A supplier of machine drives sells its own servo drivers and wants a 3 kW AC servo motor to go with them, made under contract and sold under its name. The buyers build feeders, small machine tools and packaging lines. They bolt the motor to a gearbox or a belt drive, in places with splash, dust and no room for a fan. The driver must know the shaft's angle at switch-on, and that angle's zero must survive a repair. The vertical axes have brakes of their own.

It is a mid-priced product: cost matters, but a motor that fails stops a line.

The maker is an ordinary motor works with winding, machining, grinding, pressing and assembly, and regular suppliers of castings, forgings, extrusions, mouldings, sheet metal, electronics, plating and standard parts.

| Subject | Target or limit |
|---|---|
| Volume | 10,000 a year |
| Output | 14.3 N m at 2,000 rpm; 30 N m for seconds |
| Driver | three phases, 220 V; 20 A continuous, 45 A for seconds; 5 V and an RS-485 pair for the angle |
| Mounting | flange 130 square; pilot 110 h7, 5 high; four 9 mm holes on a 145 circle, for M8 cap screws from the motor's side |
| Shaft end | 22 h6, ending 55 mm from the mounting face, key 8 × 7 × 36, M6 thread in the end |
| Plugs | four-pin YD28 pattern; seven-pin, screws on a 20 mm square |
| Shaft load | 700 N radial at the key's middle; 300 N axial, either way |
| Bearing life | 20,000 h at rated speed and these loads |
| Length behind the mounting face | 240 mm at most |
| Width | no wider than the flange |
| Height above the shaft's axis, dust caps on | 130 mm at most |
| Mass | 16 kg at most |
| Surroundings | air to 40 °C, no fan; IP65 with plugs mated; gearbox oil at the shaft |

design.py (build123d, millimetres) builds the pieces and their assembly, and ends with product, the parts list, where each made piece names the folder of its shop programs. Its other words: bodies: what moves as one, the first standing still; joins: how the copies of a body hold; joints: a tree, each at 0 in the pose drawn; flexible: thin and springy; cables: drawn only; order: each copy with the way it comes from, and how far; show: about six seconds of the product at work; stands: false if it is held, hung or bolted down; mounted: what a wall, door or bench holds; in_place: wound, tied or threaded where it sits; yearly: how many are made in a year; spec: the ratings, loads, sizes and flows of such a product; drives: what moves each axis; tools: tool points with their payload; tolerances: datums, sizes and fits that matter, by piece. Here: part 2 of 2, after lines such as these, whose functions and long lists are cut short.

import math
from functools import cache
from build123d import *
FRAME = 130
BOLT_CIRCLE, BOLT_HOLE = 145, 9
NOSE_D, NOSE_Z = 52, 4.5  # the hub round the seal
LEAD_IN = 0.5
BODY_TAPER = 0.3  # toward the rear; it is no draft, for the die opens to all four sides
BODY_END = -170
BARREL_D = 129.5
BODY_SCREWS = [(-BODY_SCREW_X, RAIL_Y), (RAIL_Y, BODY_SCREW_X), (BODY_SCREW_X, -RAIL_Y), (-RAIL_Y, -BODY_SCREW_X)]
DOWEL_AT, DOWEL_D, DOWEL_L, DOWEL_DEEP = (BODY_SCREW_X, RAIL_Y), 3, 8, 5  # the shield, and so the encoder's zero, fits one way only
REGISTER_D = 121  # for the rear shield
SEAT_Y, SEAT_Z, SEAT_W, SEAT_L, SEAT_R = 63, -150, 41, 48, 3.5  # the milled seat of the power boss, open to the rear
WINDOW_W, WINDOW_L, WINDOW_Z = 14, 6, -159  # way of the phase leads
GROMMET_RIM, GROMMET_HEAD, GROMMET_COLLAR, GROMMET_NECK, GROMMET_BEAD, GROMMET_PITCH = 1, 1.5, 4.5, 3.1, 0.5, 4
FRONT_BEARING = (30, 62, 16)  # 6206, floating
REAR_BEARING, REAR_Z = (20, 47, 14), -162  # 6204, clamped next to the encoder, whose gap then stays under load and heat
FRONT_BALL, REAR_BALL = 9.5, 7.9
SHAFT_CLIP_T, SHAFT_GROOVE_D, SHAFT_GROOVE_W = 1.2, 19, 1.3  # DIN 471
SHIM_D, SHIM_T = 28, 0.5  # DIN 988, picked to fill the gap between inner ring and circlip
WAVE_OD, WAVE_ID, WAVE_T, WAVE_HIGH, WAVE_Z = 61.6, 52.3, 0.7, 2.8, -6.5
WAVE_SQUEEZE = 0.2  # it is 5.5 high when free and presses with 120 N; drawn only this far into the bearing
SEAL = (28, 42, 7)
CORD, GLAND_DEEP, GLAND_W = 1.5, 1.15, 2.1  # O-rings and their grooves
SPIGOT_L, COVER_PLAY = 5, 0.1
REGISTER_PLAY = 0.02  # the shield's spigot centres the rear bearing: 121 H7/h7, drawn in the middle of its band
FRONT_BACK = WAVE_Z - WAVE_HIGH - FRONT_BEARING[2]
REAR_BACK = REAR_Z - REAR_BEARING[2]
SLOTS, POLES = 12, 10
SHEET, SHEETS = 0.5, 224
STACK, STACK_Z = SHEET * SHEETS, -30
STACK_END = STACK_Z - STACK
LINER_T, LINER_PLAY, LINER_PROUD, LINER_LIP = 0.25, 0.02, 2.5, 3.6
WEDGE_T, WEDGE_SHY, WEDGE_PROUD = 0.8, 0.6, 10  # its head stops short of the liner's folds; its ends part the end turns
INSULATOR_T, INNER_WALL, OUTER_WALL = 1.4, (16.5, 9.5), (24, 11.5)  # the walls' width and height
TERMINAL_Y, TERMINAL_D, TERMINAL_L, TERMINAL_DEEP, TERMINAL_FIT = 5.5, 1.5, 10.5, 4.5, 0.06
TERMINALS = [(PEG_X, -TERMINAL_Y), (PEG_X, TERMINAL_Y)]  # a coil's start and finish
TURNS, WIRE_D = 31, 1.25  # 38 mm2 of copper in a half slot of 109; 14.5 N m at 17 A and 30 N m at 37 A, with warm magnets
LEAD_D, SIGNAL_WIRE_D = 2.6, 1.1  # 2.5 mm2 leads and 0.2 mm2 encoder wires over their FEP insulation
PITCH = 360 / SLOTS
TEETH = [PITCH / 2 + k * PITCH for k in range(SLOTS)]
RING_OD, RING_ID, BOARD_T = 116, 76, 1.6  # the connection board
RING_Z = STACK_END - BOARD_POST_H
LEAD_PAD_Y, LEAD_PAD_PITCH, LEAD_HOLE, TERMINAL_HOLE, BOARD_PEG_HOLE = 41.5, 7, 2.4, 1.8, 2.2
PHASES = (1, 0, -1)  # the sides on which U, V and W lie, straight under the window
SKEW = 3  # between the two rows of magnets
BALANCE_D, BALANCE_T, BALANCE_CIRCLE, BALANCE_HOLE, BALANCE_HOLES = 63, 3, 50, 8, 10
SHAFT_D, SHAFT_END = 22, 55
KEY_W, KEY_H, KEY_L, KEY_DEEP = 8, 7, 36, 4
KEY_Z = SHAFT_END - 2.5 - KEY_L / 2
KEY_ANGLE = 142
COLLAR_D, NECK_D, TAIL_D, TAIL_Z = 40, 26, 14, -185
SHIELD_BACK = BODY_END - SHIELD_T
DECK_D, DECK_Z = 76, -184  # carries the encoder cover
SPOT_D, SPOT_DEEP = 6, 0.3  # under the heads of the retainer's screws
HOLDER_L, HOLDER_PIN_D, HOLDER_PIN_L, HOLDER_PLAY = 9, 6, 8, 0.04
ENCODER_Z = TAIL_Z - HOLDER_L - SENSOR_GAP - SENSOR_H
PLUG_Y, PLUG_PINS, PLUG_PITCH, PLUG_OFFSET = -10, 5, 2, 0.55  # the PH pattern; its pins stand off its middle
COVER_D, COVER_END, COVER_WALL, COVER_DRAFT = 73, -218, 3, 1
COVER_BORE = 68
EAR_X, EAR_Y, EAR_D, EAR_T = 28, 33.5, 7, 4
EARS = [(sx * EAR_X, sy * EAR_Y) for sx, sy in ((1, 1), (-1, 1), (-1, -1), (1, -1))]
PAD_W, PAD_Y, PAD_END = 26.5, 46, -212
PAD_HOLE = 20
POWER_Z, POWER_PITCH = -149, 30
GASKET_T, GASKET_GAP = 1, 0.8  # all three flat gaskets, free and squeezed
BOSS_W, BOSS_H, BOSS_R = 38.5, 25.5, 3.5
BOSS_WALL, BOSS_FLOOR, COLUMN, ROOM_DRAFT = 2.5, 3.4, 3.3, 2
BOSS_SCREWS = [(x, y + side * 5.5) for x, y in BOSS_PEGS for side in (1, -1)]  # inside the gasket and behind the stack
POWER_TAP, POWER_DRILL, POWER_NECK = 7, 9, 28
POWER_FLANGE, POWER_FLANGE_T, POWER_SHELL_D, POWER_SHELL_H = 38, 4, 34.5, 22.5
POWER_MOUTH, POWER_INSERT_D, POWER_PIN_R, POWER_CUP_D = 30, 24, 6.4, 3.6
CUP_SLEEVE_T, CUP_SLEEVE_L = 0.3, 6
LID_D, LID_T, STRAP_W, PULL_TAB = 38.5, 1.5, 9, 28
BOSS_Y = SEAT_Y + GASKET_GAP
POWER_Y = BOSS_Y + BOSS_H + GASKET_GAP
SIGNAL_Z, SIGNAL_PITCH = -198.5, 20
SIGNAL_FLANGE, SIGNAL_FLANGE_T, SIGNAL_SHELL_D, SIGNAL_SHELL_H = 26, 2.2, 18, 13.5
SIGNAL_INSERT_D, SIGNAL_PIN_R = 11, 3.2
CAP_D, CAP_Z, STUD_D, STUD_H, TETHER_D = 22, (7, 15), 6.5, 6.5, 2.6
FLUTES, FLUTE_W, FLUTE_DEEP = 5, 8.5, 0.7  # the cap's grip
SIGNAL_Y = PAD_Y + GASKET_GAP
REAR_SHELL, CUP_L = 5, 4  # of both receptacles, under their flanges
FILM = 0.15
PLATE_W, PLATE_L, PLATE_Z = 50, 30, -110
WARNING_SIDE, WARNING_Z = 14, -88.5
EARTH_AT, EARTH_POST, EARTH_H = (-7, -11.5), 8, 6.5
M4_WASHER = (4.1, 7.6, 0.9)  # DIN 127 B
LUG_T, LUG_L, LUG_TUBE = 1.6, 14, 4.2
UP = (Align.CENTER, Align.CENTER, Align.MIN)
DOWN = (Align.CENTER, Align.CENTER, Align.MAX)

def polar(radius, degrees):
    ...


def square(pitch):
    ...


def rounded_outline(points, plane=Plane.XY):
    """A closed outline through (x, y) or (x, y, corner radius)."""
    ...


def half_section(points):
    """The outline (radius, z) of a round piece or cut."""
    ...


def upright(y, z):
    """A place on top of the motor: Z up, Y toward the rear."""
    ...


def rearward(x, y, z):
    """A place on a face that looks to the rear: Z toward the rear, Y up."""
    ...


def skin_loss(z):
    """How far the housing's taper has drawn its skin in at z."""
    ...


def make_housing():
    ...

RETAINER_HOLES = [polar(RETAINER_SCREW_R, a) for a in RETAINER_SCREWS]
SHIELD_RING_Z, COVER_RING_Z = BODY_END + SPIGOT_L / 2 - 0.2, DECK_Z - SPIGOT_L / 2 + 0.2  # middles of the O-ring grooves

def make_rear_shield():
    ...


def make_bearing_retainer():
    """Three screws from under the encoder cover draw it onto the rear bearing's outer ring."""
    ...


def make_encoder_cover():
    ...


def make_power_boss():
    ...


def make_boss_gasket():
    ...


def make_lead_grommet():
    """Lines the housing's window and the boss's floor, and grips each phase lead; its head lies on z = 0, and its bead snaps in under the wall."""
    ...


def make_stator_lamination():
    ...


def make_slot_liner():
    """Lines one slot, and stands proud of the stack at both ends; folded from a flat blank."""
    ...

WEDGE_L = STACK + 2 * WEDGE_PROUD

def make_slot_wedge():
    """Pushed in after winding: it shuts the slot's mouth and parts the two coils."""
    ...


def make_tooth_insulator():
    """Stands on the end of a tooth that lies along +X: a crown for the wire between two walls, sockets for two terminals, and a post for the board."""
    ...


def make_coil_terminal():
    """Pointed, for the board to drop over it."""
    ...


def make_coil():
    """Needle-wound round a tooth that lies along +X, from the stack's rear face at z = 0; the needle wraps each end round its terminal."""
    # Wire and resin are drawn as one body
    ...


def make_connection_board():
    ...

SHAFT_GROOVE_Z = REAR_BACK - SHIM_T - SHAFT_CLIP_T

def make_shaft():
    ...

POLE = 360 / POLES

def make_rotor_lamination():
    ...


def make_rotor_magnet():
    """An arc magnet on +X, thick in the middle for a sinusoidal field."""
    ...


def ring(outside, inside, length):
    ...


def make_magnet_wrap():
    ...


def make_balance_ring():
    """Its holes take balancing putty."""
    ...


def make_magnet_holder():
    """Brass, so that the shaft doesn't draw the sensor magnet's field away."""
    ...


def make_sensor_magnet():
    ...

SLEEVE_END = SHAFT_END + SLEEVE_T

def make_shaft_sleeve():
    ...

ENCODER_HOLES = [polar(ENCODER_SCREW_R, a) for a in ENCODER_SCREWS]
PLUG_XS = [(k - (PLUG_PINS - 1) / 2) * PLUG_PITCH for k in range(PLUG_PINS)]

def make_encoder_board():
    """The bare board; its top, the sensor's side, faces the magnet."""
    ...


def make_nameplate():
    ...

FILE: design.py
WARNING_R = BARREL_D / 2 - skin_loss(WARNING_Z)
WARNING_OUTLINE = [(*polar(WARNING_SIDE / math.sqrt(3), a), 0.8) for a in (90, 210, 330)]


def make_warning_label():
    """A triangle of film, curved about X to lie on the barrel."""
    with BuildPart() as label:
        with BuildSketch(Plane.YZ):
            with Locations((0, -WARNING_R)):
                Circle(WARNING_R + FILM)
                Circle(WARNING_R, mode=Mode.SUBTRACT)
        extrude(amount=WARNING_SIDE, both=True)
        extrude(rounded_outline(WARNING_OUTLINE), amount=2, both=True, mode=Mode.INTERSECT)
    return label.part


# ---------------------------------------------------------------- bought: receptacles


def receptacle_flange(side, corner, pitch, hole, middle):
    with BuildSketch() as flange:
        RectangleRounded(side, side, corner)
        Circle(middle / 2, mode=Mode.SUBTRACT)
        with Locations(*square(pitch)):
            Circle(hole / 2, mode=Mode.SUBTRACT)
    return flange.sketch


def insert(d, height, pins, pin_d):
    with BuildPart() as block:
        with BuildSketch(Plane.XY.offset(-REAR_SHELL)):
            Circle(d / 2)
            with Locations(*pins):
                Circle(pin_d / 2, mode=Mode.SUBTRACT)
        extrude(amount=REAR_SHELL + height)
    return block.part


def contact(d, tip, cup):
    """A pin with a solder cup at its lower end."""
    end = -REAR_SHELL - CUP_L
    with BuildPart() as pin:
        revolve(half_section([(0, tip), (d / 2, tip, d * 0.4), (d / 2, -REAR_SHELL), (cup / 2, -REAR_SHELL), (cup / 2, end), (cup * 0.35, end),
                              (cup * 0.35, -REAR_SHELL - 1), (0, -REAR_SHELL - 1)]), Axis.Z)
    return pin.part


POWER_PINS = [polar(POWER_PIN_R, 90 * k - 90) for k in range(4)]  # earth, U, V, W
SIGNAL_PINS = [polar(SIGNAL_PIN_R, 60 * k) for k in range(6)] + [(0, 0)]


def make_power_shell():
    outer, mouth, bore, neck = POWER_SHELL_D / 2, POWER_MOUTH / 2, POWER_INSERT_D / 2, POWER_NECK / 2 - 0.25
    with BuildPart() as shell:
        extrude(receptacle_flange(POWER_FLANGE, BOSS_R, POWER_PITCH, 3.4, POWER_INSERT_D), amount=POWER_FLANGE_T)
        fillet(shell.faces().sort_by(Axis.Z)[-1].outer_wire().edges(), 0.6)
        revolve(half_section([(bore, -REAR_SHELL), (neck - LEAD_IN, -REAR_SHELL), (neck, LEAD_IN - REAR_SHELL), (neck, 1), (outer + 0.4, 1), (outer + 0.4, POWER_FLANGE_T + 0.6),
                              (outer, POWER_FLANGE_T + 1), (outer, POWER_SHELL_H), (mouth, POWER_SHELL_H), (mouth, 5), (bore, 5)]), Axis.Z)
        with Locations((0, mouth, 5)):
            Box(2.5, 3, 9, align=UP)  # the key that clocks the plug
        with BuildSketch(Plane.XY.offset(-REAR_SHELL)):  # the strap that bonds the shell to the earth contact
            with Locations(POWER_PINS[0]):
                Rectangle(POWER_CUP_D - 0.6, neck - LEAD_IN - 0.2 - POWER_PIN_R, align=(Align.CENTER, Align.MAX))
                Circle(POWER_CUP_D / 2 + 0.8)
                Circle(POWER_CUP_D / 2, mode=Mode.SUBTRACT)
        extrude(amount=-0.8)
    return shell.part


def make_power_insert():
    return insert(POWER_INSERT_D, 5, POWER_PINS, 2.5)


def make_power_pin():
    return contact(2.5, 15, POWER_CUP_D)


def make_cup_sleeve():
    """Shrunk over a phase's solder cup and the end of its lead."""
    inside = [(POWER_CUP_D / 2, 0), (POWER_CUP_D / 2, -CUP_L - 0.2), (LEAD_D / 2, -CUP_L - 1.2), (LEAD_D / 2, -CUP_SLEEVE_L)]
    with BuildPart() as sleeve:
        revolve(half_section(inside + [(r + CUP_SLEEVE_T, z) for r, z in reversed(inside)]), Axis.Z)
    return sleeve.part


def make_power_cap():
    """Lid, pull tab, strap and flange gasket are one rubber piece."""
    top, plug = POWER_SHELL_H + LID_T, POWER_MOUTH / 2
    with BuildPart() as cap:
        revolve(half_section([(0, top), (13, top, 0.4), (13.5, top - 0.7), (15.5, top - 0.7), (16, top, 0.4), (LID_D / 2, top, 0.5), (LID_D / 2, POWER_SHELL_H), (plug, POWER_SHELL_H),
                              (plug, POWER_SHELL_H - 6), (plug - 2, POWER_SHELL_H - 6), (plug - 2, POWER_SHELL_H - 0.5), (0, POWER_SHELL_H - 0.5)]), Axis.Z)
        with BuildSketch(Plane.XY.offset(POWER_SHELL_H)):
            add(rounded_outline([(17, -6), (20, -STRAP_W / 2), (PULL_TAB, -STRAP_W / 2, 3.9), (PULL_TAB, STRAP_W / 2, 3.9), (20, STRAP_W / 2), (17, 6)]))
            add(rounded_outline([(-16.5, -8.5), (-19, -STRAP_W / 2 + 0.1, 3), (-21.5, -STRAP_W / 2 + 0.1), (-21.5, STRAP_W / 2 - 0.1), (-19, STRAP_W / 2 - 0.1, 3), (-16.5, 8.5)]))  # blends the strap into the lid
        extrude(amount=LID_T - 0.2)
        root, reach, t = -POWER_FLANGE / 2 + 1.5, -28.5, GASKET_T
        loop = [(root, top - 0.2), (reach + 2, top - 0.2, 8), (reach - 1, -t, 7), (root, -t), (root, 0), (reach + 0.2, 0, 6), (reach + 3, POWER_SHELL_H, 7), (root, POWER_SHELL_H)]
        extrude(rounded_outline(loop, Plane.XZ), amount=STRAP_W / 2, both=True)
        extrude(receptacle_flange(BOSS_W, BOSS_R, POWER_PITCH, 3.4, POWER_NECK), amount=-GASKET_T)
    return cap.part


def make_signal_shell():
    outer, bore, neck = SIGNAL_SHELL_D / 2, SIGNAL_INSERT_D / 2, PAD_HOLE / 2 - 0.25
    with BuildPart() as shell:
        extrude(receptacle_flange(SIGNAL_FLANGE, 2.5, SIGNAL_PITCH, 2.9, SIGNAL_INSERT_D), amount=SIGNAL_FLANGE_T)
        revolve(half_section([(bore, -REAR_SHELL), (neck - LEAD_IN, -REAR_SHELL), (neck, LEAD_IN - REAR_SHELL), (neck, 1), (outer + 1, 1), (outer + 1, SIGNAL_FLANGE_T + 0.5),
                              (outer, SIGNAL_FLANGE_T + 1.5), (outer, SIGNAL_SHELL_H), (outer - 2, SIGNAL_SHELL_H), (outer - 2, 4), (bore, 4)]), Axis.Z)
        with Locations((0, outer - 2, 4)):
            Box(1.5, 2, 7, align=UP)  # the key that clocks the plug
    return shell.part


def make_signal_insert():
    return insert(SIGNAL_INSERT_D, 4, SIGNAL_PINS, 1)


def make_signal_pin():
    return contact(1, 10, 1.7)


def make_signal_cap():
    r, bore, top = CAP_D / 2, SIGNAL_SHELL_D / 2, CAP_Z[1] + STUD_H
    with BuildPart() as cap:
        revolve(half_section([(0, top), (STUD_D / 2, top, 0.8), (STUD_D / 2, top - 2.5), (2.2, top - 2.5), (2.2, CAP_Z[1]), (r, CAP_Z[1], 1), (r, CAP_Z[0]), (bore, CAP_Z[0]),
                              (bore, SIGNAL_SHELL_H), (0, SIGNAL_SHELL_H)]), Axis.Z)
        with BuildSketch(Plane.XY.offset(CAP_Z[0] + 1.2)):  # grip flutes, which run out through the top edge
            with PolarLocations(r, FLUTES, -120):
                Rectangle(r / 2, FLUTE_W)
            Circle(r - FLUTE_DEEP, mode=Mode.SUBTRACT)
        extrude(amount=CAP_Z[1], mode=Mode.SUBTRACT)
        with BuildSketch(Plane.XZ, mode=Mode.PRIVATE) as bevel:
            Polygon((r - 2.5, CAP_Z[1] + 0.1), (r, CAP_Z[1] - 1.6), (r, CAP_Z[1] + 0.1), align=None)
        span = 2 * math.degrees(math.asin(FLUTE_W / 2 / r)) - 1
        for k in range(FLUTES):
            revolve(bevel.sketch.rotate(Axis.Z, k * 360 / FLUTES - 120 - span / 2), Axis.Z, span, mode=Mode.SUBTRACT)
    return cap.part


def make_signal_tether():
    """The cap's eye, its cord and the flange gasket are one rubber piece."""
    eye, edge = CAP_Z[1] + 2, -SIGNAL_FLANGE / 2
    with BuildPart() as tether:
        extrude(receptacle_flange(PAD_W, 2.5, SIGNAL_PITCH, 2.9, PAD_HOLE), amount=-GASKET_T)
        with BuildSketch():
            add(rounded_outline([(edge + 0.5, -4), (edge + 0.5, 4), (edge - 5, 1.6), (edge - 5, -1.6)]))
        extrude(amount=-GASKET_T)
        with BuildLine(Plane.XZ) as way:
            FilletPolyline((-3, eye), (-13, eye), (-27, 4), (-22, -GASKET_T / 2), (edge - 2, -GASKET_T / 2), radius=4)
        with BuildSketch(Plane.YZ.offset(-3)):
            with Locations((0, eye)):
                Circle(TETHER_D / 2)
        sweep(path=way.line)
        with Locations((0, 0, CAP_Z[1])):
            add(ring(8.5, 4.4, 4))
    return tether.part


def make_encoder_socket():
    """A keyed header, standing on z = 0."""
    with BuildPart() as socket:
        Box(PLUG_PINS * PLUG_PITCH + 1.9, 4.5, 6, align=UP)
        with Locations((0, 0, 1.5)):
            Box(PLUG_PINS * PLUG_PITCH + 0.9, 3.5, 5, align=UP, mode=Mode.SUBTRACT)
            with Locations((0, 2)):
                Box(6, 2, 5, align=UP, mode=Mode.SUBTRACT)  # the keyway
        with Locations(*[(x, PLUG_OFFSET) for x in PLUG_XS]):
            Box(0.5, 0.5, 3.4, align=DOWN)
    return socket.part


def make_encoder_plug():
    with BuildPart() as plug:
        with Locations((0, 0, 1.5)):
            Box(PLUG_PINS * PLUG_PITCH + 0.9, 3.5, 5, align=UP)
            with Locations((0, 1.75)):
                Box(5.8, 1, 5, align=UP)  # the key
        with Locations((0, 0, 6)):
            Box(PLUG_PINS * PLUG_PITCH + 1.8, 4.5, 2, align=UP)
        with Locations(*[(x, 0, 8) for x in PLUG_XS]):
            Box(1.4, 2, 2, align=DOWN, mode=Mode.SUBTRACT)
    return plug.part


# ---------------------------------------------------------------- bought: standard parts


def bearing_land(size):
    return (size[0] + 0.32 * (size[1] - size[0])) / 2


def inner_ring(size, ball):
    with BuildPart() as race:
        add(ring(2 * bearing_land(size), size[0], size[2]))
        with Locations((0, 0, size[2] / 2)):
            Torus((size[0] + size[1]) / 4, ball / 2 + 0.02, mode=Mode.SUBTRACT)
    return race.part


def outer_ring(size, ball):
    # With both seals; the row of balls is drawn as one ring
    land, outer, width = bearing_land(size) + 0.2, size[1] / 2, size[2]
    lip = outer - 0.16 * (size[1] - size[0])
    side = [(lip, 1.3), (land, 1.3), (land, 0.3), (lip + 1, 0.3), (lip + 1, 0), (outer, 0, 0.8)]
    with BuildPart() as race:
        revolve(half_section(side + [(r, width - z, *corner) for r, z, *corner in reversed(side)]), Axis.Z)
        with Locations((0, 0, width / 2)):
            Torus((size[0] + size[1]) / 4, ball / 2)
    return race.part


def make_front_inner_ring():
    return inner_ring(FRONT_BEARING, FRONT_BALL)


def make_front_outer_ring():
    return outer_ring(FRONT_BEARING, FRONT_BALL)


def make_rear_inner_ring():
    return inner_ring(REAR_BEARING, REAR_BALL)


def make_rear_outer_ring():
    return outer_ring(REAR_BEARING, REAR_BALL)


def make_lip_seal():
    """Its closed back is on z = 0; lip and spring face outward, against a gearbox's oil."""
    r, h, w = SEAL[0] / 2, (SEAL[1] - SEAL[0]) / 2, SEAL[2]
    case = [(0.93, 0), (1, 0.1), (1, 0.9), (0.93, 1), (0.76, 1), (0.72, 0.95), (0.72, 0.28)]
    lip = [(0.3, 0.28), (0.25, 0.42), (0.3, 0.56), (0.3, 0.76), (0.36, 0.8), (0.36, 0.88), (0.3, 0.95), (0.23, 0.95), (0, 0.72), (0.205, 0.28), (0.22, 0)]
    with BuildPart() as seal:
        with BuildSketch(Plane.XZ):
            add(rounded_outline([(r + a * h, b * w) for a, b in case] + [(r + a * w, b * w) for a, b in lip]))
            with Locations((r + 0.34 * w, 0.66 * w)):
                Circle(0.07 * w)  # the garter spring
        revolve(axis=Axis.Z)
    return seal.part


def make_wave_washer():
    wave = (WAVE_HIGH + WAVE_SQUEEZE - WAVE_T) / 2
    rims = [Edge.make_spline([(*polar(d / 2, a), wave + wave * math.cos(math.radians(3 * a))) for a in range(0, 360, 10)], periodic=True) for d in (WAVE_ID, WAVE_OD)]
    with BuildPart() as washer:
        extrude(Face.make_surface_from_curves(*rims), amount=WAVE_T, dir=(0, 0, 1))
    return washer.part


def make_shim_ring():
    return ring(SHIM_D, REAR_BEARING[0] + 0.1, SHIM_T)


def make_shaft_circlip():
    inner, lug, back, hole, wide, gap = SHAFT_GROOVE_D / 2, 4, 2.6, 2, 4, 3.6
    across = (gap + wide) / 2
    down = math.sqrt((inner + lug - hole) ** 2 - across**2)
    with BuildPart() as clip:
        with BuildSketch():
            with Locations((0, 0.2 * back)):
                Circle(inner + 0.8 * back)
            with Locations((-across, -0.6 * inner), (across, -0.6 * inner)):
                Rectangle(wide, inner + lug, align=(Align.CENTER, Align.MAX))
            Circle(inner + lug, mode=Mode.INTERSECT)
            Circle(inner, mode=Mode.SUBTRACT)
            Rectangle(gap, inner + 2 * lug, align=(Align.CENTER, Align.MAX), mode=Mode.SUBTRACT)
            with Locations((-across, -down), (across, -down)):
                Circle(hole / 2, mode=Mode.SUBTRACT)
        extrude(amount=SHAFT_CLIP_T)
    return clip.part


def make_key():
    """DIN 6885 A."""
    with BuildPart() as key:
        with BuildSketch():
            SlotOverall(KEY_L, KEY_W)
        extrude(amount=KEY_H)
        chamfer(key.edges().filter_by(Plane.XY), 0.3)
    return key.part


def make_dowel():
    """ISO 2338."""
    with BuildPart() as dowel:
        Cylinder(DOWEL_D / 2, DOWEL_L, align=UP)
        chamfer(dowel.edges().filter_by(GeomType.CIRCLE), 0.3)
    return dowel.part


def o_ring(bore):
    with BuildPart() as torus:
        Torus((bore - CORD) / 2, CORD / 2)
    return torus.part


def make_shield_o_ring():
    return o_ring(REGISTER_D)


def make_cover_o_ring():
    return o_ring(COVER_BORE)


def make_earth_lug():
    """The stud's hole is on the axis, and the wire leaves along +X."""
    with BuildPart() as lug:
        with BuildSketch():
            Circle(4)
            Rectangle(LUG_L / 2 + 1, LUG_TUBE + 0.4, align=(Align.MIN, Align.CENTER))
            Circle(4.3 / 2, mode=Mode.SUBTRACT)
        extrude(amount=LUG_T)
        with BuildSketch(Plane.YZ.offset(LUG_L)):
            with Locations((0, LUG_TUBE / 2 + 0.05)):
                Circle(LUG_TUBE / 2)
                Circle(2.6 / 2, mode=Mode.SUBTRACT)
        extrude(amount=-LUG_L / 2)
    return lug.part


def make_earth_washer():
    size = M4_WASHER
    with BuildPart() as washer:
        add(ring(size[1], size[0], size[2]))
        with Locations(Location((size[1] / 2, 0, size[2] / 2), (30, 0, 0))):
            Box(size[1] * 0.7, 0.3, 4 * size[2], mode=Mode.SUBTRACT)
    return washer.part


def shank(d, length):
    return [(d / 2, 0), (d / 2, 0.12 * d - length), (0.38 * d, -length), (0, -length)]


def cap_screw(d, length, head, key):
    """ISO 4762."""
    with BuildPart() as screw:
        revolve(half_section([(0, d), (head / 2 - 0.08 * d, d), (head / 2, 0.9 * d), (head / 2, 0), *shank(d, length)]), Axis.Z)
        with BuildSketch(Plane.XY.offset(d)):
            RegularPolygon(key / 2, 6, major_radius=False)
        extrude(amount=-0.55 * d, mode=Mode.SUBTRACT)
    return screw.part


def pan_screw(d, length, head, height):
    """ISO 7045."""
    with BuildPart() as screw:
        revolve(half_section([(0, height), (head * 0.29, height), (head / 2, height * 0.75, height * 0.35), (head / 2, 0), *shank(d, length)]), Axis.Z)
        with BuildSketch(Plane.XY.offset(height)):
            Rectangle(head * 0.54, d * 0.2)
            Rectangle(d * 0.2, head * 0.54)
        extrude(amount=-0.55 * height, mode=Mode.SUBTRACT)
    return screw.part


def make_body_screw():
    return cap_screw(5, 16, 8.5, 4)


def make_boss_screw():
    return cap_screw(3, 8, 5.5, 2.5)


def make_power_screw():
    return cap_screw(3, 10, 5.5, 2.5)


def make_retainer_screw():
    return cap_screw(3, 25, 5.5, 2.5)


def make_cover_screw():
    return cap_screw(3, 10, 5.5, 2.5)


def make_board_screw():
    return pan_screw(3, 8, 5.6, 2.4)


def make_signal_screw():
    return pan_screw(2.5, 8, 5, 2.1)


def make_earth_screw():
    return pan_screw(4, 8, 8, 3.1)


# ---------------------------------------------------------------- assembly

MOTOR = Location(Plane(origin=(0, 0, FRAME / 2), x_dir=(0, 1, 0), z_dir=(1, 0, 0)))
ROTOR = MOTOR * Rot(0, 0, KEY_ANGLE)
OVER = Rot(180, 0, 0)  # turns a piece over about its X axis
BOSS = MOTOR * upright(BOSS_Y, POWER_Z)
POWER = MOTOR * upright(POWER_Y, POWER_Z)
SIGNAL = MOTOR * upright(SIGNAL_Y, SIGNAL_Z)
EARTH = BOSS * Pos(*EARTH_AT, EARTH_H)
PLUG = MOTOR * rearward(0, PLUG_Y, ENCODER_Z - BOARD_T)
PACK = SHEETS // 2

if __name__ == "__main__":
    stator_lamination, rotor_lamination = make_stator_lamination(), make_rotor_lamination()
    insulator, liner, coil, magnet, balance_ring = make_tooth_insulator(), make_slot_liner(), make_coil(), make_rotor_magnet(), make_balance_ring()
    body_screw, power_screw, cover_screw, board_screw, signal_screw = make_body_screw(), make_power_screw(), make_cover_screw(), make_board_screw(), make_signal_screw()
    boss_screw, power_pin, signal_pin = make_boss_screw(), make_power_pin(), make_signal_pin()
    wedge, terminal, retainer_screw, cup_sleeve = make_slot_wedge(), make_coil_terminal(), make_retainer_screw(), make_cup_sleeve()
    assembly = Compound(children=[
        MOTOR * make_housing(),  # Housing-1
        MOTOR * make_rear_shield(),  # Rear shield-1
        MOTOR * make_encoder_cover(),  # Encoder cover-1
        BOSS * make_power_boss(),  # Power boss-1
        BOSS * Pos(0, 0, -(GASKET_GAP + GASKET_T) / 2) * make_boss_gasket(),  # Boss gasket-1
        *[BOSS * Pos(x, y, BOSS_FLOOR) * boss_screw for x, y in BOSS_SCREWS],  # Boss screw
        *[MOTOR * Pos(0, 0, STACK_Z - (k + 1) * SHEET) * stator_lamination for k in range(SHEETS)],  # Stator lamination
        *[MOTOR * Rot(0, 0, a - PITCH / 2) * Pos(0, 0, STACK_END - LINER_PROUD) * liner for a in TEETH],  # Slot liner
        *[MOTOR * Rot(0, 0, a) * Pos(0, 0, STACK_Z) * insulator for a in TEETH],  # Tooth insulator
        *[MOTOR * Rot(0, 0, a) * Pos(0, 0, STACK_END) * OVER * insulator for a in TEETH],  # Tooth insulator
        *[MOTOR * Rot(0, 0, a) * Pos(0, 0, STACK_END) * coil for a in TEETH],  # Coil
        *[MOTOR * Rot(0, 0, a - PITCH / 2) * Pos(0, 0, STACK_END - WEDGE_PROUD) * wedge for a in TEETH],  # Slot wedge
        *[MOTOR * Rot(0, 0, a) * rearward(x, y, STACK_END - OUTER_WALL[1] + TERMINAL_DEEP) * terminal for a in TEETH for x, y in TERMINALS],  # Coil terminal
        MOTOR * rearward(0, 0, RING_Z) * make_connection_board(),  # Connection board-1
        MOTOR * upright(SEAT_Y, WINDOW_Z) * make_lead_grommet(),  # Lead grommet-1
        ROTOR * make_shaft(),  # Shaft-1
        *[ROTOR * Pos(0, 0, STACK_Z - (k + 1) * SHEET) * rotor_lamination for k in range(PACK)],  # Rotor lamination
        *[ROTOR * Pos(0, 0, STACK_Z - k * SHEET) * OVER * rotor_lamination for k in range(PACK, SHEETS)],  # Rotor lamination
        *[ROTOR * Rot(0, 0, k * POLE + SKEW / 2) * Pos(0, 0, STACK_Z - STACK / 2) * magnet for k in range(POLES)],  # Rotor magnet
        *[ROTOR * Rot(0, 0, k * POLE - SKEW / 2) * Pos(0, 0, STACK_END) * magnet for k in range(POLES)],  # Rotor magnet
        ROTOR * Pos(0, 0, STACK_END) * make_magnet_wrap(),  # Magnet wrap-1
        *[ROTOR * Pos(0, 0, z) * balance_ring for z in (STACK_Z, STACK_END - BALANCE_T)],  # Balance ring
        ROTOR * rearward(0, 0, TAIL_Z) * make_magnet_holder(),  # Magnet holder-1
        ROTOR * Pos(0, 0, TAIL_Z - HOLDER_L) * make_sensor_magnet(),  # Sensor magnet-1
        ROTOR * Location((SHAFT_D / 2 - KEY_DEEP, 0, KEY_Z), (0, 90, 0)) * make_key(),  # Key-1
        ROTOR * make_shaft_sleeve(),  # Shaft sleeve-1
        ROTOR * Pos(0, 0, FRONT_BACK) * make_front_inner_ring(),  # Front inner ring-1
        MOTOR * Pos(0, 0, FRONT_BACK) * make_front_outer_ring(),  # Front outer ring-1
        ROTOR * Pos(0, 0, REAR_BACK) * make_rear_inner_ring(),  # Rear inner ring-1
        MOTOR * Pos(0, 0, REAR_BACK) * make_rear_outer_ring(),  # Rear outer ring-1
        ROTOR * Pos(0, 0, REAR_BACK - SHIM_T) * make_shim_ring(),  # Shim ring-1
        ROTOR * Pos(0, 0, SHAFT_GROOVE_Z) * make_shaft_circlip(),  # Shaft circlip-1
        MOTOR * Pos(0, 0, REAR_Z) * make_bearing_retainer(),  # Bearing retainer-1
        *[MOTOR * rearward(x, y, DECK_Z + SPOT_DEEP) * retainer_screw for x, y in RETAINER_HOLES],  # Retainer screw
        MOTOR * rearward(0, 0, WAVE_Z) * make_wave_washer(),  # Wave washer-1
        MOTOR * rearward(*DOWEL_AT, BODY_END + DOWEL_DEEP) * make_dowel(),  # Dowel-1
        MOTOR * Pos(0, 0, NOSE_Z - SEAL[2]) * make_lip_seal(),  # Lip seal-1
        MOTOR * Pos(0, 0, SHIELD_RING_Z) * make_shield_o_ring(),  # Shield O-ring-1
        MOTOR * Pos(0, 0, COVER_RING_Z) * make_cover_o_ring(),  # Cover O-ring-1
        *[MOTOR * rearward(x, y, SHIELD_BACK) * body_screw for x, y in BODY_SCREWS],  # Body screw
        EARTH * make_earth_lug(),  # Earth lug-1
        EARTH * Pos(0, 0, LUG_T) * make_earth_washer(),  # Earth washer-1
        EARTH * Pos(0, 0, LUG_T + M4_WASHER[2]) * make_earth_screw(),  # Earth screw-1
        MOTOR * Pos(0, 0, ENCODER_Z - BOARD_T) * make_encoder_board(),  # Encoder board-1
        *[MOTOR * rearward(x, y, ENCODER_Z - BOARD_T) * board_screw for x, y in ENCODER_HOLES],  # Board screw
        PLUG * make_encoder_socket(),  # Encoder socket-1
        PLUG * make_encoder_plug(),  # Encoder plug-1
        *[MOTOR * rearward(x, y, DECK_Z - EAR_T) * cover_screw for x, y in EARS],  # Cover screw
        POWER * make_power_shell(),  # Power shell-1
        POWER * make_power_insert(),  # Power insert-1
        *[POWER * Pos(x, y) * power_pin for x, y in POWER_PINS],  # Power pin
        *[POWER * Pos(x, y, -REAR_SHELL) * cup_sleeve for x, y in POWER_PINS[1:]],  # Cup sleeve
        POWER * make_power_cap(),  # Power cap-1
        *[POWER * Pos(x, y, POWER_FLANGE_T) * power_screw for x, y in square(POWER_PITCH)],  # Power screw
        SIGNAL * make_signal_shell(),  # Signal shell-1
        SIGNAL * make_signal_insert(),  # Signal insert-1
        *[SIGNAL * Pos(x, y) * signal_pin for x, y in SIGNAL_PINS],  # Signal pin
        SIGNAL * make_signal_cap(),  # Signal cap-1
        SIGNAL * make_signal_tether(),  # Signal tether-1
        *[SIGNAL * Pos(x, y, SIGNAL_FLANGE_T) * signal_screw for x, y in square(SIGNAL_PITCH)],  # Signal screw
        MOTOR * upright(FRAME / 2 - skin_loss(PLATE_Z), PLATE_Z) * Rot(-BODY_TAPER, 0, 0) * make_nameplate(),  # Nameplate-1
        MOTOR * Location((-WARNING_R, 0, WARNING_Z), (0, -90 - BODY_TAPER, 0)) * make_warning_label(),  # Warning label-1
    ])


def names(piece, count, first=1):
    return [f"{piece}-{k}" for k in range(first, first + count)]


def place(x, y, z):
    """A point of the motor's own frame in the product's."""
    return [z, x, y + FRAME / 2]


def way(x, y, z):
    return [z, x, y]


def stack(sheets):
    """Steps that lay the sheets on one another, from the front to the rear."""
    return [{"put": [sheet], "from": REAR, "travel": 3} for sheet in sheets]


def bonded(sheets):
    return [[a, b, "glue"] for a, b in zip(sheets, sheets[1:])]


FRONT, REAR, ABOVE = [1, 0, 0], [-1, 0, 0], [0, 0, 1]
STATOR_SHEETS, ROTOR_SHEETS = names("Stator lamination", SHEETS), names("Rotor lamination", SHEETS)
LINERS, COILS, MAGNETS = names("Slot liner", SLOTS), names("Coil", SLOTS), names("Rotor magnet", 2 * POLES)
WEDGES, COIL_TERMINALS, CUP_SLEEVES = names("Slot wedge", SLOTS), names("Coil terminal", 2 * SLOTS), names("Cup sleeve", len(PHASES))
FRONT_INSULATORS, REAR_INSULATORS = names("Tooth insulator", SLOTS), names("Tooth insulator", SLOTS, SLOTS + 1)
POWER_UNIT = ["Power shell-1", "Power insert-1", *names("Power pin", 4), "Power cap-1"]
SIGNAL_UNIT = ["Signal shell-1", "Signal insert-1", *names("Signal pin", 7), "Signal cap-1", "Signal tether-1"]
POWER_NAME = "panel receptacle YD28, 4 pins, 500 V 25 A, earth contact bonded to the shell, with dust cap and gasket"
SIGNAL_NAME = "panel receptacle, 7 pins, flange 26, 125 V 3 A, with dust cap and gasket"
BEARING_GRADE = "clearance C3, with HNBR seals and polyurea motor grease for 150 C"
BLACK = "#232424 paint"
CAP_THREAD = {"d": SIGNAL_SHELL_D, "pitch": 1, "from": [0, 0, CAP_Z[0]], "to": [0, 0, SIGNAL_SHELL_H]}


def cable(d, colour, *stations):
    """Stations are (point, heading) in the motor's own frame."""
    return {"d": d, "finish": f"{colour} rubber", "through": [["stator", place(*point), way(*Vector(heading).normalized())] for point, heading in stations]}


def cup(flange_y, centre_z, pin):
    """The mouth of a contact's solder cup, entered from below."""
    return (pin[0], flange_y - REAR_SHELL - CUP_L + 0.5, centre_z - pin[1]), (0, 1, 0)

def phase_lead(colour, side, pin):
    """Cut to length and soldered while the motor is open: it runs from its pad straight up through the grommet, with no slack."""
    up, x = (0, 1, 0), side * GROMMET_PITCH
    end = cup(POWER_Y, POWER_Z, pin)
    return cable(LEAD_D, colour, ((side * LEAD_PAD_PITCH, LEAD_PAD_Y, WINDOW_Z), up), ((x, RING_OD / 2, WINDOW_Z), up), ((x, SEAT_Y + GROMMET_HEAD, WINDOW_Z), up),
                 ((pin[0], POWER_Y - REAR_SHELL - CUP_SLEEVE_L, end[0][2]), up), end)


def in_boss(point, heading):
    """A station that is given in the power boss's own frame."""
    return (point[0], BOSS_Y + point[2], POWER_Z - point[1]), (heading[0], heading[2], -heading[1])


def signal_wire(colour, x, pin):
    """Loops round the cover's room, so that the cover can be held off while the plug goes in."""
    top, turn_y, bow = ENCODER_Z - BOARD_T - 7, PLUG_Y - 5.5, 9.5 - x
    z, end = top - 5.5, cup(SIGNAL_Y, SIGNAL_Z, pin)
    return cable(SIGNAL_WIRE_D, colour, ((x, PLUG_Y, top), (0, 0, -1)), ((x, turn_y, z), (0, -1, 0)), ((x + bow, turn_y - bow, z), (1, 0, 0)),
                 ((x + 2 * bow, turn_y, z), (0, 1, 0)), ((x + 2 * bow, -2, z), (0, 1, 0)), ((end[0][0], COVER_BORE / 2 - 2, end[0][2]), (0, 1, 0)), end)


# The earth lead's loop lies in the boss, and lets the receptacle be held aside while the lug is screwed down.
EARTH_LOOP = [((EARTH_AT[0] + LUG_L - 1, EARTH_AT[1], EARTH_H + LUG_TUBE / 2), (1, 0, 0)), ((14, -4, 8.5), (0, 1, -0.2)), ((6.5, 3.5, 5.2), (-1, 0, -0.1)), ((-1.5, -2, 7.8), (-0.3, -0.7, 0.6))]
LEADS = [*(phase_lead(colour, side, pin) for colour, side, pin in zip(("red", "black", "white"), PHASES, POWER_PINS[1:])),
         cable(LEAD_D, "green", *(in_boss(*station) for station in EARTH_LOOP), cup(POWER_Y, POWER_Z, POWER_PINS[0]))]
HARNESS = [signal_wire(colour, x, SIGNAL_PINS[pin]) for colour, x, pin in zip(("red", "black", "blue", "yellow", "grey"), PLUG_XS, (0, 1, 6, 2, 3))]

product = {
    "name": "AC servo motor 130 mm, 3 kW",
    "yearly": 10000,
    "pieces": {
        "Housing": {"folder": "housing", "material": "aluminium A356", "finish": BLACK},  # flange face and pilot are masked and stay bright
        "Rear shield": {"folder": "rear_shield", "material": "aluminium A380", "finish": BLACK},
        "Encoder cover": {"folder": "encoder_cover", "material": "aluminium A380", "finish": BLACK},
        "Power boss": {"folder": "power_boss", "material": "aluminium A380", "finish": BLACK},
        "Boss gasket": {"folder": "boss_gasket", "material": "rubber NBR", "finish": "black rubber"},
        "Stator lamination": {"folder": "stator_lamination", "material": "electrical steel M400-50A", "finish": "steel"},
        "Slot liner": {"folder": "slot_liner", "material": "PET film faced with aramid paper, class F", "finish": "white plastic"},
        "Slot wedge": {"folder": "slot_wedge", "material": "PA6-GF30 V0", "finish": "#e8dfc4 plastic"},
        "Tooth insulator": {"folder": "tooth_insulator", "material": "PA6-GF30 V0", "finish": "#e8dfc4 plastic"},
        "Connection board": {"folder": "connection_board", "material": "FR4", "finish": "green"},
        "Lead grommet": {"folder": "lead_grommet", "material": "silicone", "finish": "black rubber"},
        "Bearing retainer": {"folder": "bearing_retainer", "material": "structural steel S355", "finish": "zinc steel"},
        "Shaft": {"folder": "shaft", "material": "steel C45", "finish": "bright steel"},
        "Rotor lamination": {"folder": "rotor_lamination", "material": "electrical steel M400-50A", "finish": "steel"},
        "Balance ring": {"folder": "balance_ring", "material": "aluminium 6061-T6", "finish": "aluminium"},
        "Magnet holder": {"folder": "magnet_holder", "material": "brass C360", "finish": "brass"},
        "Shaft sleeve": {"folder": "shaft_sleeve", "material": "LDPE", "finish": "#0a55b4 plastic", "flexible": True},
        "Encoder board": {"folder": "encoder_board", "material": "FR4", "finish": "green"},
        "Nameplate": {"folder": "nameplate", "material": "PET", "finish": "#c4c9c9 plastic"},
        "Warning label": {"folder": "warning_label", "material": "PET", "finish": "#d2c414 plastic"},
        "Coil": {"bought": f"enamelled copper winding wire {WIRE_D} mm, grade 2, class F, {TURNS} turns, resin-impregnated", "material": "copper", "finish": "copper", "grams": 105},
        "Coil terminal": {"bought": "knurled solder pin 1.5 x 10.5, pointed, tinned brass", "material": "brass", "finish": "tin", "grams": 0.15},
        "Cup sleeve": {"bought": "heat-shrink sleeve 4.8 / 2.4, 600 V, 135 C", "material": "polyolefin", "finish": "black plastic", "grams": 0.03, "flexible": True},
        "Rotor magnet": {"bought": "sintered NdFeB arc magnet N38SH, 56 x 19 x 4, nickel-plated", "material": "neodymium", "finish": "nickel", "grams": 25},
        "Magnet wrap": {"bought": "glass-fibre banding tape 0.3, class F", "material": "glass-epoxy", "finish": "#d9cf9f plastic", "grams": 13},
        "Sensor magnet": {"bought": "NdFeB disc magnet N35SH, 150 C, 8 x 3, magnetised across", "material": "neodymium", "finish": "nickel", "grams": 1.1},
        "Front inner ring": {"bought": f"deep-groove ball bearing 6206-2RS, 30 x 62 x 16, {BEARING_GRADE}", "material": "bearing steel 100Cr6", "finish": "bright steel", "grams": 62},
        "Front outer ring": {"bought": f"deep-groove ball bearing 6206-2RS, 30 x 62 x 16, {BEARING_GRADE}", "material": "bearing steel 100Cr6", "finish": "bright steel", "grams": 138},
        "Rear inner ring": {"bought": f"deep-groove ball bearing 6204-2RS, 20 x 47 x 14, {BEARING_GRADE}", "material": "bearing steel 100Cr6", "finish": "bright steel", "grams": 30},
        "Rear outer ring": {"bought": f"deep-groove ball bearing 6204-2RS, 20 x 47 x 14, {BEARING_GRADE}", "material": "bearing steel 100Cr6", "finish": "bright steel", "grams": 76},
        "Shaft circlip": {"bought": "shaft circlip DIN 471 20 x 1.2, groove 19 x 1.3", "material": "spring steel", "finish": "blackened spring steel", "grams": 1.3},
        "Shim ring": {"bought": "shim ring 20 x 28 x 0.5, steel, DIN 988", "material": "steel strip, cold rolled", "finish": "steel", "grams": 1.2},
        "Wave washer": {"bought": "wave spring washer for bearing 6206, 61.6 x 52.3 x 0.7, three waves, 5.5 free, 120 N at 2.8", "material": "spring steel", "finish": "bright steel", "grams": 4.6, "flexible": True},
        "Lip seal": {"bought": "rotary shaft seal 28 x 42 x 7, type A, fkm", "material": "rubber FKM", "finish": "#4a2416 rubber", "grams": 11},
        "Shield O-ring": {"bought": "ORING 118x1.5"},
        "Cover O-ring": {"bought": "ORING 65x1.5"},
        "Key": {"bought": "parallel key DIN6885 A 8 x 7 x 36, steel C45", "material": "steel C45", "finish": "bright steel", "grams": 15},
        "Dowel": {"bought": "ISO2338 3x8"},
        # Every screw but the earth screw, which has a lock washer, goes in with medium thread locker.
        "Body screw": {"bought": "ISO4762 M5x16", "finish": "zinc steel"},
        "Boss screw": {"bought": "ISO4762 M3x8", "finish": "zinc steel"},
        "Power screw": {"bought": "ISO4762 M3x10", "finish": "zinc steel"},
        "Retainer screw": {"bought": "ISO4762 M3x25", "finish": "zinc steel"},
        "Cover screw": {"bought": "ISO4762 M3x10", "finish": "zinc steel"},
        "Board screw": {"bought": "ISO7045 M3x8", "finish": "zinc steel"},
        "Signal screw": {"bought": "ISO7045 M2.5x8", "finish": "nickel"},
        "Earth screw": {"bought": "ISO7045 M4x8", "finish": "zinc steel"},
        "Earth washer": {"bought": "spring lock washer M4, DIN 127 B, 4.1 x 7.6 x 0.9", "material": "zinc steel", "finish": "zinc steel", "grams": 0.2},
        "Earth lug": {"bought": "bare ring terminal 2.5 mm2, M4", "material": "copper, tinned", "finish": "tin", "grams": 1.2},
        "Power shell": {"bought": POWER_NAME, "material": "zinc", "finish": "#0c0c0d paint", "grams": 60},
        "Power insert": {"bought": POWER_NAME, "material": "PBT-GF30 V0", "finish": "black plastic", "grams": 4.5},
        "Power pin": {"bought": POWER_NAME, "material": "brass", "finish": "silver", "grams": 1},
        "Power cap": {"bought": POWER_NAME, "material": "rubber", "finish": "#242628 rubber", "grams": 5},
        "Signal shell": {"bought": SIGNAL_NAME, "material": "zinc", "finish": "nickel", "grams": 17, "threads": [{"male": True, **CAP_THREAD}]},
        "Signal insert": {"bought": SIGNAL_NAME, "material": "PBT-GF30 V0", "finish": "black plastic", "grams": 1.2},
        "Signal pin": {"bought": SIGNAL_NAME, "material": "brass", "finish": "gold", "grams": 0.15},
        "Signal cap": {"bought": SIGNAL_NAME, "material": "PA6", "finish": "#161617 plastic", "grams": 1.7, "threads": [{"male": False, **CAP_THREAD}]},
        "Signal tether": {"bought": SIGNAL_NAME, "material": "rubber", "finish": "black rubber", "grams": 1},
        "Encoder socket": {"bought": "connector header, JST PH pattern in a 125 C grade, keyed, 5 pins, 2 A", "material": "PA9T", "finish": "white plastic", "grams": 0.4},
        "Encoder plug": {"bought": "connector plug with crimp contacts, JST PH pattern in a 125 C grade, keyed, 5 pins, 2 A", "material": "PA9T", "finish": "white plastic", "grams": 0.3},
    },
    "bodies": {
        "stator": ["Housing-1"],
        "rotor": ["Shaft-1", *ROTOR_SHEETS, *MAGNETS, "Magnet wrap-1", *names("Balance ring", 2), "Magnet holder-1", "Sensor magnet-1", "Key-1", "Shaft sleeve-1",
                  "Front inner ring-1", "Rear inner ring-1", "Shim ring-1", "Shaft circlip-1"],
    },
    "joins": [
        *bonded(STATOR_SHEETS), *bonded(ROTOR_SHEETS[:PACK]), *bonded(ROTOR_SHEETS[PACK:]),  # by the strip's baked varnish
        [STATOR_SHEETS[0], "Housing-1", "press"], [STATOR_SHEETS[-1], "Housing-1", "press"],  # every sheet on the two lands is shrunk in
        [STATOR_SHEETS[PACK], "Housing-1", "glue"],  # and every sheet between them is bonded
        ["Dowel-1", "Housing-1", "press"], ["Lead grommet-1", "Housing-1", "snap"],
        # The impregnating resin holds liners, wedges, insulators and coils to the whole stack
        *[[liner, STATOR_SHEETS[PACK], "glue"] for liner in LINERS], *[[wedge, liner, "glue"] for wedge, liner in zip(WEDGES, LINERS)],
        *[[cap, STATOR_SHEETS[0], "glue"] for cap in FRONT_INSULATORS], *[[cap, STATOR_SHEETS[-1], "glue"] for cap in REAR_INSULATORS],
        *[[coil, cap, "glue"] for coil, cap in zip(COILS + COILS, FRONT_INSULATORS + REAR_INSULATORS)],
        *[[pin, REAR_INSULATORS[k // 2], "press"] for k, pin in enumerate(COIL_TERMINALS)],
        *[[pin, other, "solder"] for k, pin in enumerate(COIL_TERMINALS) for other in (COILS[k // 2], "Connection board-1")],
        *[["Connection board-1", cap, "glue"] for cap in REAR_INSULATORS],  # the resin, on the posts and round their pegs
        # Class F epoxy holds every sheet to the shaft, each magnet to its whole pack and the wrap to all magnets
        [ROTOR_SHEETS[0], "Shaft-1", "glue"], [ROTOR_SHEETS[-1], "Shaft-1", "glue"],
        *[[magnet, ROTOR_SHEETS[k // POLES * PACK + PACK // 2], "glue"] for k, magnet in enumerate(MAGNETS)],
        ["Magnet wrap-1", "Rotor magnet-1", "glue"],
        ["Balance ring-1", ROTOR_SHEETS[0], "glue"], ["Balance ring-2", ROTOR_SHEETS[-1], "glue"],  # their press fit eases when hot
        *[[copy, "Shaft-1", "press"] for copy in ("Balance ring-1", "Balance ring-2", "Front inner ring-1", "Rear inner ring-1", "Key-1")],
        ["Shaft sleeve-1", "Shaft-1", "press"],  # stretched on for shipping, and pulled off by hand before the motor runs
        ["Magnet holder-1", "Shaft-1", "glue"], ["Sensor magnet-1", "Magnet holder-1", "glue"],
        ["Shaft circlip-1", "Shaft-1", "snap"],
        ["Lip seal-1", "Housing-1", "press"],  # its rubber case is 0.25 larger than drawn
        ["Encoder socket-1", "Encoder board-1", "solder"], ["Encoder plug-1", "Encoder socket-1", "press"],  # a friction lock
        # The receptacles come assembled; their dust caps come off for the plugs
        ["Power insert-1", "Power shell-1", "press"], *[[pin, "Power insert-1", "press"] for pin in names("Power pin", len(POWER_PINS))],
        ["Signal insert-1", "Signal shell-1", "press"], *[[pin, "Signal insert-1", "press"] for pin in names("Signal pin", len(SIGNAL_PINS))],
        *[[sleeve, pin, "press"] for sleeve, pin in zip(CUP_SLEEVES, names("Power pin", len(PHASES), 2))],  # shrunk on
        ["Nameplate-1", "Housing-1", "glue"], ["Warning label-1", "Housing-1", "glue"],
    ],
    "joints": [{"name": "shaft", "type": "hinge", "on": "stator", "moves": "rotor", "at": place(0, 0, 0), "axis": FRONT}],
    "drives": [{"joint": "shaft", "by": ["Coil-1", "Rotor magnet-1"], "rated": 14.3, "peak": 30, "speed": 2000 * 6, "brake": False}],  # all coils and magnets
    "tools": [{"on": "Shaft-1", "at": place(0, 0, KEY_Z), "payload_kg": 70}],
    # Supply: both rails come from the servo driver, fused in its own cabinet; its stop input takes the power off the phases. There is no brake and no fan.
    #   Phases, 3 x 220 V, 17 A rated and 37 A for seconds: power receptacle, 2.5 mm2 FEP leads (U red, V black, W white), grommet, connection board, twelve coils in star.
    #   Earth: power receptacle and its shell, 2.5 mm2 lead, ring lug under its own M4 screw in the boss; bare, screwed faces carry it to housing, shield and cover.
    #   Encoder, 5 V 0.1 A and an RS-485 pair: signal receptacle, five wires (5 V, 0 V, SD+, SD-, screen), keyed plug, encoder board.
    "cables": LEADS + HARNESS,
    "order": [
        {"group": "stator", "steps": [
            *stack(STATOR_SHEETS),
            {"put": LINERS, "from": REAR, "travel": STACK + 5},
            {"put": FRONT_INSULATORS, "from": FRONT, "travel": 10},
            {"put": REAR_INSULATORS, "from": REAR, "travel": 10},
            {"put": COIL_TERMINALS, "from": REAR, "travel": 10},
            {"put": COILS, "in_place": "wound"},
            {"put": WEDGES, "from": FRONT, "travel": WEDGE_L + 10},
            {"put": ["Connection board-1"], "from": REAR, "travel": 10}]},
        {"group": "front pack", "steps": stack(ROTOR_SHEETS[:PACK])},
        {"group": "rear pack", "steps": stack(ROTOR_SHEETS[PACK:])},
        {"group": "rotor", "steps": [
            {"put": ["Shaft-1"]},
            {"put": ["Balance ring-1"], "from": REAR, "travel": 165},
            {"put": ["@front pack"], "from": REAR, "travel": 165},
            {"put": ["@rear pack"], "from": REAR, "travel": 110},
            {"put": MAGNETS[:POLES], "from": FRONT, "travel": 150},
            {"put": MAGNETS[POLES:], "from": REAR, "travel": 110},
            {"put": ["Balance ring-2"], "from": REAR, "travel": 50},
            {"put": ["Magnet wrap-1"], "in_place": "wound"},
            {"put": ["Front inner ring-1", "Front outer ring-1"], "from": FRONT, "travel": 90},
            {"put": ["Bearing retainer-1"], "from": REAR, "travel": 30},
            {"put": ["Rear inner ring-1", "Rear outer ring-1"], "from": REAR, "travel": 30},
            {"put": ["Shim ring-1"], "from": REAR, "travel": 12},
            {"put": ["Shaft circlip-1"], "from": REAR, "travel": 12},
            {"put": ["Rear shield-1"], "from": REAR, "travel": 30},
            {"put": names("Retainer screw", 3), "from": REAR, "travel": 45},
            {"put": ["Shield O-ring-1"], "from": FRONT, "travel": 230},
            {"put": ["Cover O-ring-1"], "from": REAR, "travel": 15}]},
        {"group": "receptacle", "steps": [{"put": POWER_UNIT}, {"put": CUP_SLEEVES, "from": [0, 0, -1], "travel": 10}]},  # its four leads are soldered on at the bench
        {"group": "encoder", "steps": [{"put": ["Encoder board-1"]}, {"put": ["Encoder socket-1"], "from": REAR, "travel": 5}]},
        {"group": "cover", "steps": [
            {"put": ["Encoder cover-1"]},
            {"put": SIGNAL_UNIT, "from": ABOVE, "travel": 15},
            {"put": names("Signal screw", 4), "from": ABOVE, "travel": 25}]},
        {"put": ["Housing-1"]},
        {"put": ["@stator"], "from": REAR, "travel": 165},  # coated with epoxy, into the housing at 150 C; the rest follows when that has cured and cooled
        {"put": ["Dowel-1"], "from": REAR, "travel": 10},
        {"put": ["Lead grommet-1"], "from": ABOVE, "travel": 10},
        {"put": ["Boss gasket-1"], "from": ABOVE, "travel": 10},
        {"put": ["Power boss-1"], "from": ABOVE, "travel": 10},
        {"put": names("Boss screw", 4), "from": ABOVE, "travel": 35},
        {"put": ["Earth lug-1"], "from": ABOVE, "travel": 25},
        {"put": ["Earth washer-1"], "from": ABOVE, "travel": 25},
        {"put": ["Earth screw-1"], "from": ABOVE, "travel": 30},
        {"put": ["@receptacle"], "from": ABOVE, "travel": 15},  # its phase leads are drawn down through the grommet, and soldered to the board through the open rear
        {"put": names("Power screw", 4), "from": ABOVE, "travel": 35},
        {"put": ["Wave washer-1"], "from": REAR, "travel": 170},
        {"put": ["@rotor"], "from": REAR, "travel": 230},  # held between its centre holes against the magnets' pull, the front centre reaching in through the seal's bore
        {"put": names("Body screw", 4), "from": REAR, "travel": 25},
        {"put": ["Lip seal-1"], "from": FRONT, "travel": 62},
        {"put": ["Magnet holder-1"], "from": REAR, "travel": 25},
        {"put": ["Sensor magnet-1"], "from": REAR, "travel": 10},
        {"put": ["@encoder"], "from": REAR, "travel": 10},
        {"put": names("Board screw", 3), "from": REAR, "travel": 15},
        {"put": ["Encoder plug-1"], "from": REAR, "travel": 10},
        {"put": ["@cover"], "from": REAR, "travel": 30},
        {"put": names("Cover screw", 4), "from": REAR, "travel": 45},
        {"put": ["Key-1"], "from": way(*polar(1, KEY_ANGLE), 0), "travel": 10},
        {"put": ["Shaft sleeve-1"], "from": FRONT, "travel": 55},
        {"put": ["Nameplate-1"], "from": ABOVE, "travel": 5},
        {"put": ["Warning label-1"], "from": [0, -1, 0], "travel": 5},
    ],
    "show": [{"move": {"shaft": 90}, "seconds": 0.6}, {"move": {"shaft": 180}, "seconds": 0.6}, {"move": {"shaft": -90}, "seconds": 1},
             {"move": {"shaft": 1350}, "seconds": 2.6, "steady": True}, {"move": {"shaft": 1080}, "seconds": 1.2}],
    "tolerances": {
        "Housing": {"features": [{"at": [REGISTER_D / 2, 0, SHIELD_RING_Z], "size": "H7"}]},
        "Rear shield": {"features": [{"at": [(REGISTER_D - REGISTER_PLAY) / 2, 0, BODY_END + SPIGOT_L - 2 * LEAD_IN], "size": [-REGISTER_PLAY, REGISTER_PLAY]}]},
    },
    "stands": False,
    "mounted": ["Housing-1"],
    "spec": {
        "size": [SLEEVE_END - COVER_END, FRAME, None],
        "grams": 13700,
        "volts": 220, "watts": 3000, "ip": 65,
        "mates": [["Housing-1", f"PCD {BOLT_CIRCLE}"], ["Shaft-1", "M6"]],
        "loads": [{"on": "Shaft-1", "newtons": 700, "way": [0, 0, -1], "at": place(0, 0, KEY_Z)},
                  {"on": "Shaft-1", "newtons": 300, "way": REAR, "at": place(0, 0, SHAFT_END)},
                  {"joint": "shaft", "newton_metres": 30}],
    },
}
